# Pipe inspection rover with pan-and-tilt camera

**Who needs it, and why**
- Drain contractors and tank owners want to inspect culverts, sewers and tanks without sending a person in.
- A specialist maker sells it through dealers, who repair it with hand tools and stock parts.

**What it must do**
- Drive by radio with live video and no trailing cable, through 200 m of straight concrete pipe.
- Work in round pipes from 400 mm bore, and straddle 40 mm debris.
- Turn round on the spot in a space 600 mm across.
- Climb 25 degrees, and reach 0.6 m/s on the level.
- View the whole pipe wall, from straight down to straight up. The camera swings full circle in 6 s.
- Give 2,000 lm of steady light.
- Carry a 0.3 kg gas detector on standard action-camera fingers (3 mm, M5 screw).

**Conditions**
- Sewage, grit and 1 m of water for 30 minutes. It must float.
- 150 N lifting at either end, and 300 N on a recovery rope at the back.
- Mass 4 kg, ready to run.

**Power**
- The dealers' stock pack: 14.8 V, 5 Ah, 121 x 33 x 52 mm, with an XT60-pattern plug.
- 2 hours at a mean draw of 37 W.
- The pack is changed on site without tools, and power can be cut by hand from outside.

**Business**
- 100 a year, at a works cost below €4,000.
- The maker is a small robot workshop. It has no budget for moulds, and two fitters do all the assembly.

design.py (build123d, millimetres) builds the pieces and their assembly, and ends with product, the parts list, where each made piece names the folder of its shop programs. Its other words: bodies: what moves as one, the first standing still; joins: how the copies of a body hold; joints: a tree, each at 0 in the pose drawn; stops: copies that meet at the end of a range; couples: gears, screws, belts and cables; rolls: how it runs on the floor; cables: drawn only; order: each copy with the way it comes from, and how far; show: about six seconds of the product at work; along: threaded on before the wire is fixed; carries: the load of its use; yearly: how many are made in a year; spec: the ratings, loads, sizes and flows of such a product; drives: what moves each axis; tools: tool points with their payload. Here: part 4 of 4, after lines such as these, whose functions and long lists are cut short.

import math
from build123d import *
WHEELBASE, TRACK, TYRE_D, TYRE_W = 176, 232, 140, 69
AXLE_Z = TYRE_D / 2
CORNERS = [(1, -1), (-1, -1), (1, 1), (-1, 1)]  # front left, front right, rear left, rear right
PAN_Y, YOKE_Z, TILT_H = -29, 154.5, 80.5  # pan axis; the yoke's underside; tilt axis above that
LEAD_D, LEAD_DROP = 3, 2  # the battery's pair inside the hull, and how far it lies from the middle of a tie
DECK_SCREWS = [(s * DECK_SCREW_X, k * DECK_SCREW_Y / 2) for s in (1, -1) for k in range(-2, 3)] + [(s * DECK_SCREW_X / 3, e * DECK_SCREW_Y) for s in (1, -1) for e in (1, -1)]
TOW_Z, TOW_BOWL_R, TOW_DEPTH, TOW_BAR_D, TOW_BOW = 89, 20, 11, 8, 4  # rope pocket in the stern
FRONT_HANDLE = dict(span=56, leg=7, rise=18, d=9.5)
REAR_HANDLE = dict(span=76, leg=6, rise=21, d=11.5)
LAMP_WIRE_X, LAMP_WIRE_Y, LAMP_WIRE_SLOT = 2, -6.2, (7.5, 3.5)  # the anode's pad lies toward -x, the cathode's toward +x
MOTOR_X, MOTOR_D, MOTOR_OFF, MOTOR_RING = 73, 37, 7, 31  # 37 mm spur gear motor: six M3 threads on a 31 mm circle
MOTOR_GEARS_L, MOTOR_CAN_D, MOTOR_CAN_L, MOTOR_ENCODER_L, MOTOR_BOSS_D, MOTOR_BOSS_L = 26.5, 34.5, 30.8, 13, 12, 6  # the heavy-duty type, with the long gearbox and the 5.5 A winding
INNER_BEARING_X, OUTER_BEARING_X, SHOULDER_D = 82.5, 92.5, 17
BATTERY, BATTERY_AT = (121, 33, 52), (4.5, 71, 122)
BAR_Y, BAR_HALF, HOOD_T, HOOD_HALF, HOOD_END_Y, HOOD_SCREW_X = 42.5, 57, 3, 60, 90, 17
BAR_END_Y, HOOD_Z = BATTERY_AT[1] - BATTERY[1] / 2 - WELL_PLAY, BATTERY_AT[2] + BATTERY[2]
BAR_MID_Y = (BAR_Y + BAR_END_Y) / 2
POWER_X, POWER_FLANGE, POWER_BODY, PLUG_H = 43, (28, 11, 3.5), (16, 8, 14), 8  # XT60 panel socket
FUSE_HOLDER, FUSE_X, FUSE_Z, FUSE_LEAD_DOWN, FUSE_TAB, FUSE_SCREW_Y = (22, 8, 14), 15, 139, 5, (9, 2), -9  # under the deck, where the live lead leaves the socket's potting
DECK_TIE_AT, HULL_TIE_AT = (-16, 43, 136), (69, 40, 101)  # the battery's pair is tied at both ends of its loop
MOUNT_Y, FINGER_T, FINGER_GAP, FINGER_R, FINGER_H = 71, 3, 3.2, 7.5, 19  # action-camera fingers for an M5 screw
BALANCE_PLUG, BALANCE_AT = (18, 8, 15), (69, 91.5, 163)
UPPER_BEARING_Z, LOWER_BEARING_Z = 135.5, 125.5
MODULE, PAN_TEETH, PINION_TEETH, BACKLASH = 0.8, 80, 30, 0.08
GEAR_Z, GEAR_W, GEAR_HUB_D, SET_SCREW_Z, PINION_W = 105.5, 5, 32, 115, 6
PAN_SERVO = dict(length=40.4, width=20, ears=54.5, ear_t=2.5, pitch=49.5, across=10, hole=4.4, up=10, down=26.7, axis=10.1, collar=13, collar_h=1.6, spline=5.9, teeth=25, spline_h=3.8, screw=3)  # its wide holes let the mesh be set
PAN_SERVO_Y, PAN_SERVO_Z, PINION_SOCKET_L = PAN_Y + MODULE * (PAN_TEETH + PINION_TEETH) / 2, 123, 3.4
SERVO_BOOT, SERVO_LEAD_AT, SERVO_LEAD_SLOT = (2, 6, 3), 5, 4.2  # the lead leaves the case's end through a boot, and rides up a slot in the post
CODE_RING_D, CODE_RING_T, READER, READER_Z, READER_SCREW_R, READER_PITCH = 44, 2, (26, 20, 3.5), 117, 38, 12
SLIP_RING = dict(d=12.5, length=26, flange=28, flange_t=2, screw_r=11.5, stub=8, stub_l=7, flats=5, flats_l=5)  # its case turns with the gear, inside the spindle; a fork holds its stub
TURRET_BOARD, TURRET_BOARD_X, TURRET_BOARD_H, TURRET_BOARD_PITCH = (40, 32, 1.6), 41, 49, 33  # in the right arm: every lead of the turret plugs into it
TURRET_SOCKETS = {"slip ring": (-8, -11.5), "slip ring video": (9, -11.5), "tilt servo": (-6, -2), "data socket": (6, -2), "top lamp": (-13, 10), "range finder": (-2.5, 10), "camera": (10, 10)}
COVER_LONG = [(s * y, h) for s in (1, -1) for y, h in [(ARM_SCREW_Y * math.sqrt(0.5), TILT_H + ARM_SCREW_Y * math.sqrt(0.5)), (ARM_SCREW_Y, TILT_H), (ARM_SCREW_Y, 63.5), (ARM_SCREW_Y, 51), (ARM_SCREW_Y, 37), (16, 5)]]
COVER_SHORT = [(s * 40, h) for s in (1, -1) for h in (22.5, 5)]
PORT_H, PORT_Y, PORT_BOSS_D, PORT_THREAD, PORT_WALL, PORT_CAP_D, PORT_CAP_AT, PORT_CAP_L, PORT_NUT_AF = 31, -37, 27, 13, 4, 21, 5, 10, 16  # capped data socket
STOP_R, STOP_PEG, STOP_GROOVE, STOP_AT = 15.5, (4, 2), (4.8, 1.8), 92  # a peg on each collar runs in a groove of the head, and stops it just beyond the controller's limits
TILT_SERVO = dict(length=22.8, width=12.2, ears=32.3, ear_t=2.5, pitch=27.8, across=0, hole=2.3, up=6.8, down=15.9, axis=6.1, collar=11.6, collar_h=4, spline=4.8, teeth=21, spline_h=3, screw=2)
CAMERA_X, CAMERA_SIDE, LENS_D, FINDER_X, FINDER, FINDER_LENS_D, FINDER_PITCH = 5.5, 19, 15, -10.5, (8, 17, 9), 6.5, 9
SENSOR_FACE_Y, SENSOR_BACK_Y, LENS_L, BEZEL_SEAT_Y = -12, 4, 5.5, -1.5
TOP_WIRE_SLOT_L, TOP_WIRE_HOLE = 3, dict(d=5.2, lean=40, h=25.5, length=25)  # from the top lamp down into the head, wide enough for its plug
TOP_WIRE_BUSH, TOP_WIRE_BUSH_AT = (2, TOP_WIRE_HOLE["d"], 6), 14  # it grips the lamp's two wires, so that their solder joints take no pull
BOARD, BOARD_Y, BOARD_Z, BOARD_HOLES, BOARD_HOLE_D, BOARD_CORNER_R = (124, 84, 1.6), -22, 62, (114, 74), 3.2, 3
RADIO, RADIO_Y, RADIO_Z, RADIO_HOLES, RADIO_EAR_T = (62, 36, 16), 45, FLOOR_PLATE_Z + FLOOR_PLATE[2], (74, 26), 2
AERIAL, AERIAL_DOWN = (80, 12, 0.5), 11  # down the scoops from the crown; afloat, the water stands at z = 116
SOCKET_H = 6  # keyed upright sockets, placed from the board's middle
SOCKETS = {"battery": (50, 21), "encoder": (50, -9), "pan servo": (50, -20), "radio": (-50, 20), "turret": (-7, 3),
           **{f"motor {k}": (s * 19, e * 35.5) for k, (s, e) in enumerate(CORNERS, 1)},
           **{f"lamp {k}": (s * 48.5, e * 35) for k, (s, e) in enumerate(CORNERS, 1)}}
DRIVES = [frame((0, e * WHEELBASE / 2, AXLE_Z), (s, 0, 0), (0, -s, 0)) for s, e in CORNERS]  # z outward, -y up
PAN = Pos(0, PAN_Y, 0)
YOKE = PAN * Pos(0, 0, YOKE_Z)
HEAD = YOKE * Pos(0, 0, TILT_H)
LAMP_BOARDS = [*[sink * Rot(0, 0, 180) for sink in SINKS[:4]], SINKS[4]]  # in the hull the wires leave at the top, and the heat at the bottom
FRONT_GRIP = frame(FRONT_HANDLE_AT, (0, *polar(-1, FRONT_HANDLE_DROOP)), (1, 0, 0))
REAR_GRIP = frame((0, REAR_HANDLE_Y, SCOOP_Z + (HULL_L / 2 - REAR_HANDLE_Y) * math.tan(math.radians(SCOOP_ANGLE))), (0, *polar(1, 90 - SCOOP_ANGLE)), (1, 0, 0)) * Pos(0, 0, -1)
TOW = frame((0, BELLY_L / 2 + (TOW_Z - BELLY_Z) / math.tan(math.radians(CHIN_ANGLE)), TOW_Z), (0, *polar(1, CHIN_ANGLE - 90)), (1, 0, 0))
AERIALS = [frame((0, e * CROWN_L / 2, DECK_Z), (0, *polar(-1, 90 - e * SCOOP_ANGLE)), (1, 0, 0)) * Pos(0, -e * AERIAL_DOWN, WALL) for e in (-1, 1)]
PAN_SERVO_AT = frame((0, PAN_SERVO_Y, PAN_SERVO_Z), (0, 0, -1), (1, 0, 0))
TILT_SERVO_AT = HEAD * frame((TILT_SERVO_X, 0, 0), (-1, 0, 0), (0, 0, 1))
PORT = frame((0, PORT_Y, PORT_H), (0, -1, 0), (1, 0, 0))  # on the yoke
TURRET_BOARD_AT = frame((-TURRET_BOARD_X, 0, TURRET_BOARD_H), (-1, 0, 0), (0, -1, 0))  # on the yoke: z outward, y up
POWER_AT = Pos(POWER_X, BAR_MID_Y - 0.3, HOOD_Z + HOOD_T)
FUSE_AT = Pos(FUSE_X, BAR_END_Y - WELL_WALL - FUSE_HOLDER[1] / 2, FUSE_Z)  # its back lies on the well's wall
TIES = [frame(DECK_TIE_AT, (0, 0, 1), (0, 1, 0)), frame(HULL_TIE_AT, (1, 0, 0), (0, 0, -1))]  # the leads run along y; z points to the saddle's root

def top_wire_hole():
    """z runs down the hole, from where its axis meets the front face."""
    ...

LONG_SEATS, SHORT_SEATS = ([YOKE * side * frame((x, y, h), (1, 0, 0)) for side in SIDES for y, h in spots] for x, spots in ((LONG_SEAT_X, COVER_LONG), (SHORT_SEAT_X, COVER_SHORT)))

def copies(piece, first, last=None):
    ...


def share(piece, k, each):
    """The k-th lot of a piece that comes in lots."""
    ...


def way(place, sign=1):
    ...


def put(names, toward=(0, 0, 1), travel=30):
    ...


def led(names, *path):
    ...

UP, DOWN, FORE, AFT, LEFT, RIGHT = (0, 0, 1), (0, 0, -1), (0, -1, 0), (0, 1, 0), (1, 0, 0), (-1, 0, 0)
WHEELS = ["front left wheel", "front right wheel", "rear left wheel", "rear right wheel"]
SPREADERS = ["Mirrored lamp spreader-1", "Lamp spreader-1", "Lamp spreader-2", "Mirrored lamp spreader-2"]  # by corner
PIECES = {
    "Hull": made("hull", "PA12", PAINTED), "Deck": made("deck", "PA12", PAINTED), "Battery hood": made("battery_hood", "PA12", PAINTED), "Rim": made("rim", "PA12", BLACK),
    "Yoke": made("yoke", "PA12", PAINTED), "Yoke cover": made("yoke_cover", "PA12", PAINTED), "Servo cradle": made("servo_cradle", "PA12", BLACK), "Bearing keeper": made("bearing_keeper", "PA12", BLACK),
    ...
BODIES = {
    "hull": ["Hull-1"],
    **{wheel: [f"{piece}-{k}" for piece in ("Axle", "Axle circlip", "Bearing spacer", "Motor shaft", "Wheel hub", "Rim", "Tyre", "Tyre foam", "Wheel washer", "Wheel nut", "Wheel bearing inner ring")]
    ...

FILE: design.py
JOINS = [
    # The inserts are knurled and melted in with a hot tip, not pressed cold, and the studs are clinched
    *[[name, host, "press"] for piece, count, host in (("Side insert", 16, "Hull-1"), ("Rim insert", len(DECK_SCREWS), "Hull-1"), ("Hub insert", 4, "Deck-1"), ("Hood insert", 2, "Deck-1"), ("Yoke insert", 4, "Yoke-1"),
                                                       ("Radio stud", 4, "Floor plate-1"), ("Pan bearing outer ring", 2, "Pan housing-1"), ("Tilt bearing outer ring", 2, "Yoke-1"), ("Tilt seal", 2, "Yoke-1"))
      for name in copies(piece, 1, count)],
    *[[f"Wheel bearing {part} ring-{k + n}", f"{host}-{k}", "press"] for k in range(1, 5) for n in (0, 4) for part, host in (("outer", "Carrier"), ("inner", "Axle"))],
    *[join for k in range(1, 5) for join in ([f"Axle seal-{k}", f"Carrier-{k}", "press"], [f"Tyre-{k}", f"Rim-{k}", "glue"], [f"Wheel hub-{k}", f"Rim-{k}", "glue"])],
    ["Pan seal-1", "Pan housing-1", "press"], ["Lamp wire grommet-1", "Head shell-1", "press"],
    ["Tilt bearing inner ring-1", "Drive trunnion-1", "press"], ["Tilt bearing inner ring-2", "Idler trunnion-1", "press"],
    ["Aerial-1", "Hull-1", "glue"], ["Aerial-2", "Hull-1", "glue"], ["Accessory mount-1", "Battery hood-1", "glue"],  # by their own adhesive backing
    *[[f"Lamp board-{k}", sink, "glue"] for k, sink in enumerate([*SPREADERS, "Head shell-1"], 1)],  # with heat-conducting adhesive
    ["Floor plate-1", "Hull-1", "glue"],  # bedded all over in heat-conducting neutral-cure silicone, on primer; it stays elastic
    *[[f"Lamp window-{k}", host, "glue"] for k, host in enumerate([*4 * ["Hull-1"], "Head shell-1"], 1)],  # bedded in neutral-cure sealant
    ["Power socket-1", "Deck-1", "glue"],  # potted in polyurethane, which seals its shaft through the deck
    ["Encoder ring-1", "Pan gear-1", "glue"], ["Camera glass-1", "Bezel-1", "glue"], ["Range finder-1", "Sensor tray-1", "glue"],
    ["Battery plug-1", "Power socket-1", "press"],  # only its contacts' springs hold it, and it is pulled by hand
    ["Inlet fuse-1", "Fuse holder-1", "press"], ["Dust flap-1", "Power socket-1", "press"], ["Cable tie-1", "Deck-1", "tie"], ["Cable tie-2", "Hull-1", "tie"],
    *[[name, "Deck-1", "glue"] for name in copies("Battery pad", 1, 2)],
]


def bearing(name, k):
    return [f"{name} bearing inner ring-{k}", f"{name} bearing outer ring-{k}"]


def drive_steps(k):
    """The bearings are pressed in by their outer rings; the axle is pressed in against a tube that backs the inner rings, and its cone opens the seal.
    The carrier's lug, smeared with heat-sink paste, slides under the lamp's spreader, and one screw from above draws them together."""
    out, back = way(DRIVES[k - 1]), way(DRIVES[k - 1], -1)
    return [{"group": f"drive {k}", "steps": [
        put(f"Carrier-{k}"), put(bearing("Wheel", k), back), put(f"Bearing spacer-{k}", out), put(bearing("Wheel", k + 4), out), put(f"Axle seal-{k}", out), put(f"Axle-{k}", out, 45), put(f"Axle circlip-{k}", back),
        put(f"Carrier O-ring-{k}", back), put(f"Gear motor-{k}, Motor shaft-{k}", back, 40), put(share("Motor washer", k, 3) + share("Motor washer lip", k, 3), out, 60), put(share("Motor screw", k, 3), out, 60)]},
        put(f"@drive {k}", out, 90), put(share("Carrier screw", k, 4), out, 60), put(f"Spreader washer-{k}", UP, 60), put(f"Spreader screw-{k}", UP, 60)]


def wheel_steps(k):
    out = way(DRIVES[k - 1])
    return [{"group": f"wheel {k}", "steps": [put(f"Rim-{k}"), put(f"Wheel hub-{k}", way(DRIVES[k - 1], -1), 40), put(f"Tyre-{k}, Tyre foam-{k}", out, 70)]},
            put(f"@wheel {k}", out, 70), put(f"Wheel washer-{k}", out, 50), put(f"Wheel nut-{k}", out, 50)]


def lamp_steps(k):
    """A lamp is built on the bench. Held by its leg, it slides onto its shelf, with its board between the cheeks."""
    s, e = CORNERS[k - 1]
    beam = (0, e, 0)
    return [{"group": f"lamp {k}", "steps": [put(SPREADERS[k - 1]), put(f"Lamp board-{k}", beam)]},
            led(f"@lamp {k}", (0, -e * 31, 0), (-s * 15, 0, -6), (0, -e * 30, 0), (0, 0, 60)), put(f"Lamp window-{k}", beam), put(share("Lamp screw", k, 4), beam)]


def cover_steps(k, out):
    long, short = len(COVER_LONG), len(COVER_SHORT)
    seals = share("Cover screw seal", k, long) + share("Cover screw seal", k + len(LONG_SEATS) // short, short)
    return [put(f"Cover gasket-{k}", out, 40), put(f"Yoke cover-{k}", out, 40), put(seals, out, 40), put(share("Long cover screw", k, long) + share("Short cover screw", k, short), out, 40)]


ORDER = [
    put("Hull-1"), put(copies("Rim insert", 1, len(DECK_SCREWS))), *[put(share("Side insert", k, 4), way(DRIVES[k - 1]), 12) for k in range(1, 5)],
    {"group": "floor", "steps": [put("Floor plate-1"), put(copies("Radio stud", 1, 4), DOWN)]}, put("@floor", UP, 100),
    *[led(f"Aerial-{k}", (0, 0, -19), (0, -e * 60, 0), (0, 0, 50)) for k, e in ((1, -1), (2, 1))],
    *[step for k in range(1, 5) for step in lamp_steps(k)], *[step for k in range(1, 5) for step in drive_steps(k)],
    put("Radio-1", UP, 100), put(copies("Radio nut", 1, 4), UP, 100), put("Main board-1", UP, 100), put(copies("Board screw", 1, 4), UP, 100),
    put("Deck gasket-1"),
    {"group": "head", "steps": [put("Head shell-1"), put("Lamp wire grommet-1", way(top_wire_hole(), -1)), put("Lamp board-5", FORE), put("Lamp window-5", FORE), put(copies("Top lamp screw", 1, 4), FORE), put("Gap pad-1", FORE)]},
    {"group": "optics", "steps": [put("Bezel-1"), put("Camera glass-1", AFT), put("Sensor tray-1", AFT), put("Camera-1, Range finder-1", AFT)]},
    {"group": "drive pin", "steps": [put("Drive trunnion-1"), put(bearing("Tilt", 1), LEFT), put("Trunnion O-ring-1", RIGHT, 15)]},
    {"group": "idler pin", "steps": [put("Idler trunnion-1"), put(bearing("Tilt", 2), RIGHT), put("Trunnion O-ring-2", LEFT, 15)]},
    {"group": "tilt drive", "steps": [put("Servo cradle-1"), put("Tilt servo-1, Tilt servo output-1", LEFT), put(copies("Tilt servo screw", 1, 2), LEFT)]},
    {"group": "turret", "steps": [
        put("Yoke-1"), put(copies("Yoke insert", 1, 4), DOWN), put(copies("Arm cap screw", 1, 2)), led("Socket nut-1", (0, 22, 0), (0, 0, -6), (70, 0, 0)), put("Data socket-1", FORE, 45), put("Socket cap-1", FORE),
        put("Tilt seal-1", LEFT), put("Tilt seal-2", RIGHT), put("@head", UP, 70), put("@drive pin", LEFT, 40), put("@idler pin", RIGHT, 40),
        put("Bezel gasket-1", FORE, 45), put("@optics", FORE, 45), put(copies("Bezel screw seal", 1, 4), AFT, 50), put(copies("Bezel screw", 1, 4), AFT, 50),
        put("Bearing keeper-1", RIGHT), put(copies("Cradle screw", 3, 4), RIGHT),
        put("@tilt drive", LEFT), put(copies("Cradle washer", 1, 2), LEFT), put(copies("Cradle screw", 1, 2), LEFT), put("Turret board-1", RIGHT), put(copies("Turret board screw", 1, 2), RIGHT),
        put("Yoke O-ring-1", DOWN), put("Pan spindle-1", DOWN), put(copies("Spindle screw", 1, 4), DOWN, 60), *cover_steps(1, LEFT)]},
    {"group": "pan unit", "steps": [put("Pan housing-1"), put(bearing("Pan", 1)), put(bearing("Pan", 2), DOWN), put("Pan seal-1"), put("Housing O-ring-1")]},
    {"group": "coded gear", "steps": [put("Pan gear-1"), put("Encoder ring-1")]},
    {"group": "deck", "steps": [
        put("Deck-1"), put(copies("Hub insert", 1, 4), DOWN, 40), put(copies("Hood insert", 1, 2)), put("Vent-1"), put("Vent nut-1", DOWN, 40), put("Power socket-1"), put(copies("Socket screw", 1, 2)),
        put("Fuse holder-1", DOWN, 45), put("Holder screw-1", DOWN, 45), put("Inlet fuse-1", DOWN, 45), {"put": ["Cable tie-1"], "in_place": "tied"},
        put(copies("Battery pad", 1, 2), UP, 60), put("@pan unit", DOWN, 45), put(copies("Housing screw", 1, 4), DOWN, 45), put("Encoder reader-1", DOWN), put(copies("Reader screw", 1, 2), DOWN),
        put("@turret", UP, 80), put("Spindle circlip-1", DOWN), put("@coded gear", DOWN), put("Set screw-1", RIGHT, 70),
        # the servo is pushed into mesh over a strip of 0.1 mm foil, and only then screwed tight; its screws stand clear of both gears
        {"group": "pan drive", "steps": [put("Pan servo-1, Pan servo output-1"), put(copies("Pan servo washer", 1, 4), DOWN), put("Pan pinion-1", DOWN), put("Pinion screw-1", DOWN)]},
        put("@pan drive", DOWN, 45), put(copies("Pan servo screw", 1, 4), DOWN),
        put("Slip ring case-1, Slip ring stub-1", DOWN, 45), put(copies("Slip ring screw", 1, 3), DOWN),
        put("Gear guard-1", DOWN), put("Guard screw-1", DOWN), put("Slip ring fork-1", DOWN), put(copies("Fork screw", 1, 2), DOWN),
        *cover_steps(2, RIGHT)]},  # once the slip ring's leads are plugged in
    {"put": ["Cable tie-2"], "in_place": "tied"},  # with the deck standing beside the hull, and plugged in
    put("@deck", UP, 70), put(copies("Deck screw", 1, len(DECK_SCREWS)), UP, 140), *[step for k in range(1, 5) for step in wheel_steps(k)],
    put("Battery-1, Balance plug-1, Battery plug-1", UP, 70),
    {"group": "hood", "steps": [put("Battery hood-1"), put("Accessory mount-1"), put(copies("Thumb screw", 1, 2)), put(copies("Thumb screw retainer", 1, 2), DOWN, 15)]}, put("@hood", UP, 40),
    put("Dust flap-1", AFT, 15),
]


def cable(d, finish, *legs, bend=4):
    """legs: a body, then the corners of the way on it; each corner is rounded to bend diameters."""
    corners = [(body, Vector(point)) for body, *points in legs for point in points]
    runs = [b - a for (_, a), (_, b) in zip(corners, corners[1:])]
    room = [run.length * (0.95 if k in (0, len(runs) - 1) else 0.48) for k, run in enumerate(runs)]
    through = [(*corners[0], runs[0])]
    for k, (body, corner) in enumerate(corners[1:-1]):
        reach = min(max(bend * d * math.tan(math.radians(runs[k].get_angle(runs[k + 1]) / 2)), d), room[k], room[k + 1])
        through += [(body, corner - runs[k].normalized() * reach, runs[k]), (body, corner + runs[k + 1].normalized() * reach, runs[k + 1])]
    return strand(d, finish, *through, (*corners[-1], runs[-1]))


def strand(d, finish, *through):
    return {"d": d, "finish": finish, "through": [[body, [round(v, 2) for v in at], [round(v, 3) for v in Vector(toward).normalized()]] for body, at, toward in through]}


def socket(name, above=0, dx=0, dy=0):
    return SOCKETS[name][0] + dx, BOARD_Y + SOCKETS[name][1] + dy, SOCKET_TOP_Z + above


def spot(place, x=0, y=0, z=0):
    return (place * Pos(x, y, z)).position


def motor_lead(k):
    s, e = CORNERS[k - 1]
    tail = (s * (MOTOR_X - MOTOR_GEARS_L - MOTOR_CAN_L - 6), e * WHEELBASE / 2)
    bight = [(*tail, 109), (s * 19, 60, 109), socket(f"motor {k}", 39.4)] if e > 0 else [(*tail, 124), (s * 27, -62, 124)]
    return cable(4, "black rubber", ("hull", (*tail, AXLE_Z + MOTOR_OFF + 14), *bight, socket(f"motor {k}", 4)))


def lamp_leads(k):
    """A twisted pair, back over the spreader's leg: red from the anode's pad to pin 1 of the socket, which lies inboard, and black from the cathode's to pin 2."""
    s, e = CORNERS[k - 1]
    start, x = lambda pole, back: spot(LAMP_BOARDS[k - 1], pole * LAMP_WIRE_X, LAMP_WIRE_Y, -back), SOCKETS[f"lamp {k}"][0]
    return [cable(1.4, finish, ("hull", start(pole, 0), start(pole, 16), (x + e * pole, e * 112, LAMP_RUN_Z), (x, e * 95, LAMP_RUN_Z + 1.3 * pole), (x + s * pole, e * 78, LAMP_RUN_Z),
                                socket(f"lamp {k}", LAMP_RUN_Z - SOCKET_TOP_Z, s * pole), socket(f"lamp {k}", 0, s * pole))) for pole, finish in LAMP_CORES]


def battery_loop(side):
    """From the tie under the deck to the tie on the hull's side, and on to the board. Its slack lies over the radio, behind the gear guard. side: 1 is the live lead."""
    deck = lambda along: spot(TIES[0], side * LEAD_D / 2, along, -LEAD_DROP)
    hull = lambda along: spot(TIES[1], -side * LEAD_D / 2, along, -LEAD_DROP)
    turn, z = deck(26), HULL_TIE_AT[2]
    return [deck(-8), turn, (turn.X, turn.Y + side, z), (20, LOOP_Y[1] + 10, z + 2 * side), hull(20), hull(-22), socket("battery", z - SOCKET_TOP_Z + 1.7 * side, -side * 2.5), socket("battery", 4, -side * 2.5)]


def service_loop(x_in, x_turn, x_out, z):
    """A hairpin over the radio: every lead from the deck has one, so that the deck can be stood beside the hull while it is plugged in."""
    return [(x_in, LOOP_Y[1], z), (x_turn, LOOP_Y[1], z), (x_turn, LOOP_Y[0], z), (x_out, LOOP_Y[0], z)]


def turret_socket(name, above=0, dx=0):
    return spot(YOKE * TURRET_BOARD_AT, TURRET_SOCKETS[name][0] + dx, TURRET_SOCKETS[name][1], TURRET_BOARD[2] + 4.5 + above)


def under_the_saddle(name, above, h, dx=0):
    """From a socket of the turret's board down the right arm, to where it turns toward the middle."""
    out = turret_socket(name, above, dx)
    return turret_socket(name, 0, dx), out, (out.X, out.Y, YOKE_Z + h)


def into_the_head(name, above, y, z, dx=0):
    """From a socket of the turret's board up the right arm, and in through the hollow trunnion; it twists over 35 mm."""
    out = turret_socket(name, above, dx)
    return "turret", turret_socket(name, 0, dx), out, (out.X, *tuple(spot(HEAD, 0, y, z))[1:])


RED_WIRE, BLACK_WIRE, POLE_PITCH, LOOP_Y = "#d8262b rubber", "black rubber", 7.2, (28, 50)
SERVO_CORES = [(-1, "brown plastic"), (0, RED_WIRE), (1, "orange plastic")]  # pins 1 to 3 of both servos' sockets: ground, +6 V, signal
LAMP_CORES = [(-1, RED_WIRE), (1, BLACK_WIRE)]  # pins 1 and 2 of every lamp's socket, and pads 1 and 2 of its board: anode, cathode
SOCKET_TOP_Z, LAMP_RUN_Z = BOARD_Z + BOARD[2] + SOCKET_H, 109
POLES = [spot(POWER_AT, side * POLE_PITCH / 2, 0, -POWER_BODY[2]) for side in (-1, 1)]  # under the deck's socket: plus, minus
FUSE_ENDS = [spot(FUSE_AT, side * FUSE_HOLDER[0] / 2, 0, -FUSE_LEAD_DOWN) for side in (1, -1)]
PACK_END, PLUG_TOP = BATTERY_AT[0] + BATTERY[0] / 2, POWER_FLANGE[2] + PLUG_H
RADIO_MID, STUB_END_Z, CAPSULE_TOP_Z = RADIO_Z + RADIO[2] / 2, GEAR_Z - SLIP_RING["flange_t"] - SLIP_RING["stub_l"], GEAR_Z + SLIP_RING["length"]
# Rails. Pack, 14.8 V (13.2 to 16.8), 15 A: XT60 plug, which is pulled to stop everything; deck socket; 20 A fuse right under it, which guards the lead; board socket; 15 A fuse;
#   reverse-polarity transistor. The lead is tied to deck and hull, and a guard covers the pan gears.
#   6 V, 3 A (4 A peak), step-down converter, and a switch that is off until the controller holds it on: pan servo (2.3 A at stall), and through a 1.5 A fuse the tilt servo (1 A).
#   3.3 V, 0.2 A, regulator from 6 V: controller, inertial sensor, encoders, range finder.
#   The radio takes the pack's voltage (0.4 A) through a 1 A fuse, and feeds the camera and the data socket with its own 5 V.
# Four gear motors: one DRV8871 bridge each, duty held to 12 V, current to 3.5 A, which is 2 N m; a six-core lead on a 5 A plug, which also takes the Hall encoder to a timer of the controller.
#   When the inertial sensor reads more than 20 degrees of pitch, the controller holds each wheel to 1 N m, by its duty and measured speed, so that it can't rear over at a step.
# Pan and tilt servos: a timer output each, on a three-core lead. Pan encoder: I2C, four cores. Range finder and radio: a serial port each, four cores.
# Five lamps: one MAX16820 step-down driver of 1.2 A each, on two wires, with a 2 A fuse in the live one. They are pulsed to a quarter (2500 lm in all); the controller allows full light
#   (10000 lm) for 5 s a minute. A cut-out on each lamp's board opens at 90 C, whatever the controller does.
# Heat, in a pipe at 20 C: the head's aluminium shell sheds the 4.6 W of lamp, camera and finder at about 55 C; the radio's 5 W go through the floor plate and the belly, at about 55 C.
#   Each hull lamp's 2.3 W go through its spreader and the lug into the wheel's carrier, whose flange and fins lie outside: the carrier stays at about 40 C and the lamp's board at 55 C,
#   which the 5 s of full light bring to 80 C at most.
# Stop: without the radio's signal for 0.5 s the bridges short the windings. In reset, or when the watchdog trips, pull-down resistors hold bridges, lamps and servo supply off.
# The turret turns without end on a slip ring: nine ways from the main board (top lamp, tilt servo, range finder) and eight from the radio (camera, data socket).
#   They end on the turret's board, under the right cover, where each part's own lead is plugged in; the head's plugs pass through the idler trunnion.
CABLES = [
    *[strand(3.6, finish, ("hull", (PACK_END, BATTERY_AT[1] + dy, HOOD_Z - 7), (1, -0.2, 0.2)), ("hull", (82 + 2 * s, 58 + 2 * s, 189 + s), (0, -0.3, 1)), ("hull", (62, BAR_MID_Y + 1 + 2 * s, 214 + 2 * s), (-1, -0.1, 0)),
             ("hull", spot(POWER_AT, -s * POLE_PITCH / 2, 0, PLUG_TOP), DOWN)) for s, dy, finish in ((1, 1, RED_WIRE), (-1, -5, BLACK_WIRE))],
    *[strand(1.2, RED_WIRE if k == 2 else BLACK_WIRE, ("hull", (PACK_END, BATTERY_AT[1] + 8, BALANCE_AT[2] + 1.5 * k), LEFT), ("hull", (88, 86, BALANCE_AT[2] - 2 + 1.5 * k), AFT),
             ("hull", (BALANCE_AT[0] + BALANCE_PLUG[0] / 2, BALANCE_AT[1], BALANCE_AT[2] + 2.5 * k), RIGHT)) for k in range(-2, 3)],
    cable(LEAD_D, RED_WIRE, ("hull", POLES[0], (POLES[0].X, POLES[0].Y, FUSE_ENDS[0].Z), FUSE_ENDS[0])),
    cable(LEAD_D, RED_WIRE, ("hull", FUSE_ENDS[1], FUSE_ENDS[1] + Vector(-4, 0, 0), *battery_loop(1))),
    cable(LEAD_D, BLACK_WIRE, ("hull", POLES[1], (POLES[1].X, POLES[1].Y, 128), (22, 41, 128), (6, 41, 128), *battery_loop(-1))),
    *[motor_lead(k) for k in range(1, 5)], *[lead for k in range(1, 5) for lead in lamp_leads(k)],
    cable(2.4, BLACK_WIRE, ("hull", (-RADIO[0] / 2, RADIO_Y - 6, RADIO_MID), (-66, RADIO_Y - 6, RADIO_MID), (-66, 24, 84), (-66, -2, 90), socket("radio", 20.4), socket("radio"))),
    cable(1.2, "grey plastic", ("hull", (-RADIO[0] / 2, RADIO_Y + 8, RADIO_MID), (-67, RADIO_Y + 8, RADIO_MID), (-67, 20, 102), (-62, -64, 102), (-28, -72, 102), (-16, -104, 104), spot(AERIALS[0], -16, 0, 20), spot(AERIALS[0], -16, 0, AERIAL[2]))),
    cable(1.2, "grey plastic", ("hull", (RADIO[0] / 2, RADIO_Y + 8, RADIO_MID), (48, RADIO_Y + 8, RADIO_MID), (44, 66, 82), (26, 70, 102), (18, 100, 102), spot(AERIALS[1], 18, 0, 20), spot(AERIALS[1], 18, 0, AERIAL[2]))),
    *[cable(1.2, finish, ("hull", spot(PAN_SERVO_AT, PAN_SERVO["axis"] + SERVO_BOOT[0], 1.3 * k, SERVO_LEAD_AT - PAN_SERVO["down"]), spot(PAN_SERVO_AT, 30, 1.3 * k, SERVO_LEAD_AT - PAN_SERVO["down"]),
                          (58, 36 - 1.3 * k, 130), *service_loop(53 - 1.3 * k, 5, 60, 94 + 1.3 * k), socket("pan servo", 24.4 + 1.3 * k, 10, 20), socket("pan servo", 24.4 + 1.3 * k, -2.5 * k),
                          socket("pan servo", 1, -2.5 * k))) for k, finish in SERVO_CORES],
    cable(2, BLACK_WIRE, ("hull", spot(PAN, GEAR_HUB_D / 2 + 1.5 + READER[0], 0, READER_Z - 2), spot(PAN, 64, 0, READER_Z - 2), spot(PAN, 64, 20, 89), *service_loop(64, 20, 58, 89), socket("encoder", 19.4, 8), socket("encoder"))),
    cable(3, BLACK_WIRE, ("hull", (-1.6, PAN_Y, STUB_END_Z), (-1.6, PAN_Y, 85), (-56, PAN_Y, 85), (-56, LOOP_Y[1], 85), (-7, LOOP_Y[1], 85), socket("turret", 15.4), socket("turret")), bend=3.2),
    cable(3, "grey plastic", ("hull", (1.6, PAN_Y, STUB_END_Z), (1.6, PAN_Y, 80), (26, PAN_Y, 80), (26, 58, 80), (-50, 58, 80), (-50, RADIO_Y, RADIO_MID), (-RADIO[0] / 2, RADIO_Y, RADIO_MID)), bend=3.2),
    *[cable(3, finish, ("turret", *under_the_saddle(name, 11, 17, -2 * y), spot(YOKE, -21, y, 20), spot(YOKE, 0, y, 20), (0, PAN_Y + y, CAPSULE_TOP_Z)), bend=3.2)
      for name, y, finish in (("slip ring", 1.8, BLACK_WIRE), ("slip ring video", -1.8, "grey plastic"))],
    *[cable(1, finish, ("turret", *under_the_saddle("tilt servo", 15, 31, 2 * k), spot(YOKE, 59, 6 - 1.1 * k, 31), spot(YOKE, 59, 1.1 * -k, 46),
                        spot(TILT_SERVO_AT, TILT_SERVO["axis"] - TILT_SERVO["length"], -1.1 * k, SERVO_LEAD_AT - TILT_SERVO["down"]))) for k, finish in SERVO_CORES],
    cable(2.4, "grey plastic", ("turret", *under_the_saddle("data socket", 15, PORT_H), spot(YOKE, 0, -6, PORT_H), spot(YOKE * PORT, 0, 0, -13)), bend=3.2),
    cable(1.2, BLACK_WIRE, into_the_head("range finder", 7, 1.5, -1.9), ("head", spot(HEAD, FINDER_X, 1.5, -1.9), spot(HEAD, FINDER_X, SENSOR_FACE_Y + FINDER[2], -1.9)), bend=3.1),
    *[cable(0.9, finish, into_the_head("top lamp", 9, -0.6 * dx, 2, 0.625 * dx),
            ("head", spot(HEAD, -15, -0.6 * dx, 2), spot(HEAD, -7, 8.5 - 0.6 * dx, 11 - 0.6 * dx), *[spot(HEAD * top_wire_hole(), dx / 2, 0, along) for along in (TOP_WIRE_HOLE["length"], TOP_WIRE_BUSH_AT - 2)],
             spot(LAMP_BOARDS[4], dx * LAMP_WIRE_X, LAMP_WIRE_Y)))
      for dx, finish in LAMP_CORES],
    cable(1.8, "grey plastic", into_the_head("camera", 12, -1, -0.2), ("head", spot(HEAD, CAMERA_X - CAMERA_SIDE / 2, -1, -0.2)), bend=3.1),
    strand(1.2, BLACK_WIRE, ("turret", spot(YOKE * PORT, 0, -1.5, PORT_CAP_AT + PORT_CAP_L + 0.9), (-0.3, -0.5, -1)), ("turret", spot(YOKE * PORT, -6, -11.5, 14.5), (-0.2, 1, 0)), ("turret", spot(YOKE * PORT, -6.4, -7, 4), (0, 1, 0.4))),  # the cap's tether
]

TILT_AT = [0, PAN_Y, YOKE_Z + TILT_H]
product = {
    "name": "Roview 3 pipe inspection rover",
    "yearly": 100,
    "pieces": PIECES,
    "bodies": BODIES,
    "joins": JOINS,
    "joints": [
        *[{"name": wheel, "type": "hinge", "on": "hull", "moves": wheel, "at": [s * OUTER_BEARING_X, e * WHEELBASE / 2, AXLE_Z], "axis": [1, 0, 0]} for wheel, (s, e) in zip(WHEELS, CORNERS)],
        {"name": "pan", "type": "hinge", "on": "hull", "moves": "turret", "at": [0, PAN_Y, UPPER_BEARING_Z], "axis": [0, 0, 1]},
        {"name": "pan pinion", "type": "hinge", "on": "hull", "moves": "pinion", "at": [0, PAN_SERVO_Y, PAN_SERVO_Z - PAN_SERVO["up"]], "axis": [0, 0, 1]},
        {"name": "tilt", "type": "hinge", "on": "turret", "moves": "head", "at": TILT_AT, "axis": [-1, 0, 0], "range": [-90, 90]},
    ],
    "stops": [{"joint": "tilt", "at": s * STOP_AT, "between": ["Head shell-1", "Yoke-1"]} for s in (1, -1)],
    "couples": [{"follows": "pan pinion", "drive": "pan", "ratio": -PAN_TEETH / PINION_TEETH, "between": ["Pan pinion-1", "Pan gear-1"]}],
    "drives": [
        *[{"joint": wheel, "by": [f"Gear motor-{k}", f"Motor shaft-{k}"], "rated": 0.6, "peak": 2, "speed": 600} for k, wheel in enumerate(WHEELS, 1)],  # the speed is that of free running
        {"joint": "pan", "by": ["Pan servo-1", "Pan servo output-1"], "rated": 1, "peak": 3, "speed": 90},
        {"joint": "tilt", "by": ["Tilt servo-1", "Tilt servo output-1"], "rated": 0.12, "peak": 0.38, "speed": 90},
    ],
    "tools": [{"on": "Camera-1", "at": [CAMERA_X, PAN_Y + SENSOR_FACE_Y - LENS_L, TILT_AT[2]], "payload_kg": 0},
              {"on": "Accessory mount-1", "at": [0, MOUNT_Y, HOOD_Z + HOOD_T + FINGER_H], "payload_kg": 0.3}],  # a gas detector; the rating is an estimate
    "rolls": {"along": [0, -1, 0], "wheels": [[wheel, f"Tyre-{k}"] for k, wheel in enumerate(WHEELS, 1)]},
    "cables": CABLES,
    "order": ORDER,
    "show": [{"light": True, "seconds": 0.4}, {"move": {"roll": 300}, "seconds": 1.4}, {"move": {"tilt": 90}, "seconds": 1}, {"move": {"pan": 90, "tilt": 10}, "seconds": 1},
             {"move": {"pan": -100, "tilt": -35}, "seconds": 2.1}, {"move": {"pan": 0, "tilt": 0, "roll": 0}, "seconds": 1.4}],
    "carries": [{"on": ["Accessory mount-1"], "newtons": 3}],
    "spec": {"grams": 4000, "volts": 14.8, "watts": 37, "run_hours": 2,
             "loads": [*[{"on": "Hull-1", "newtons": 150, "way": way(grip), "at": [round(v, 1) for v in spot(grip, 0, 0, size["leg"] + size["rise"])]}
                         for grip, size in ((FRONT_GRIP, FRONT_HANDLE), (REAR_GRIP, REAR_HANDLE))],  # estimates: three times its weight on a handle,
                       {"on": "Hull-1", "newtons": 300, "way": list(AFT), "at": [round(v, 1) for v in spot(TOW, 0, 0, TOW_BOW)]}]},  # and a recovery rope on the tow bar
}
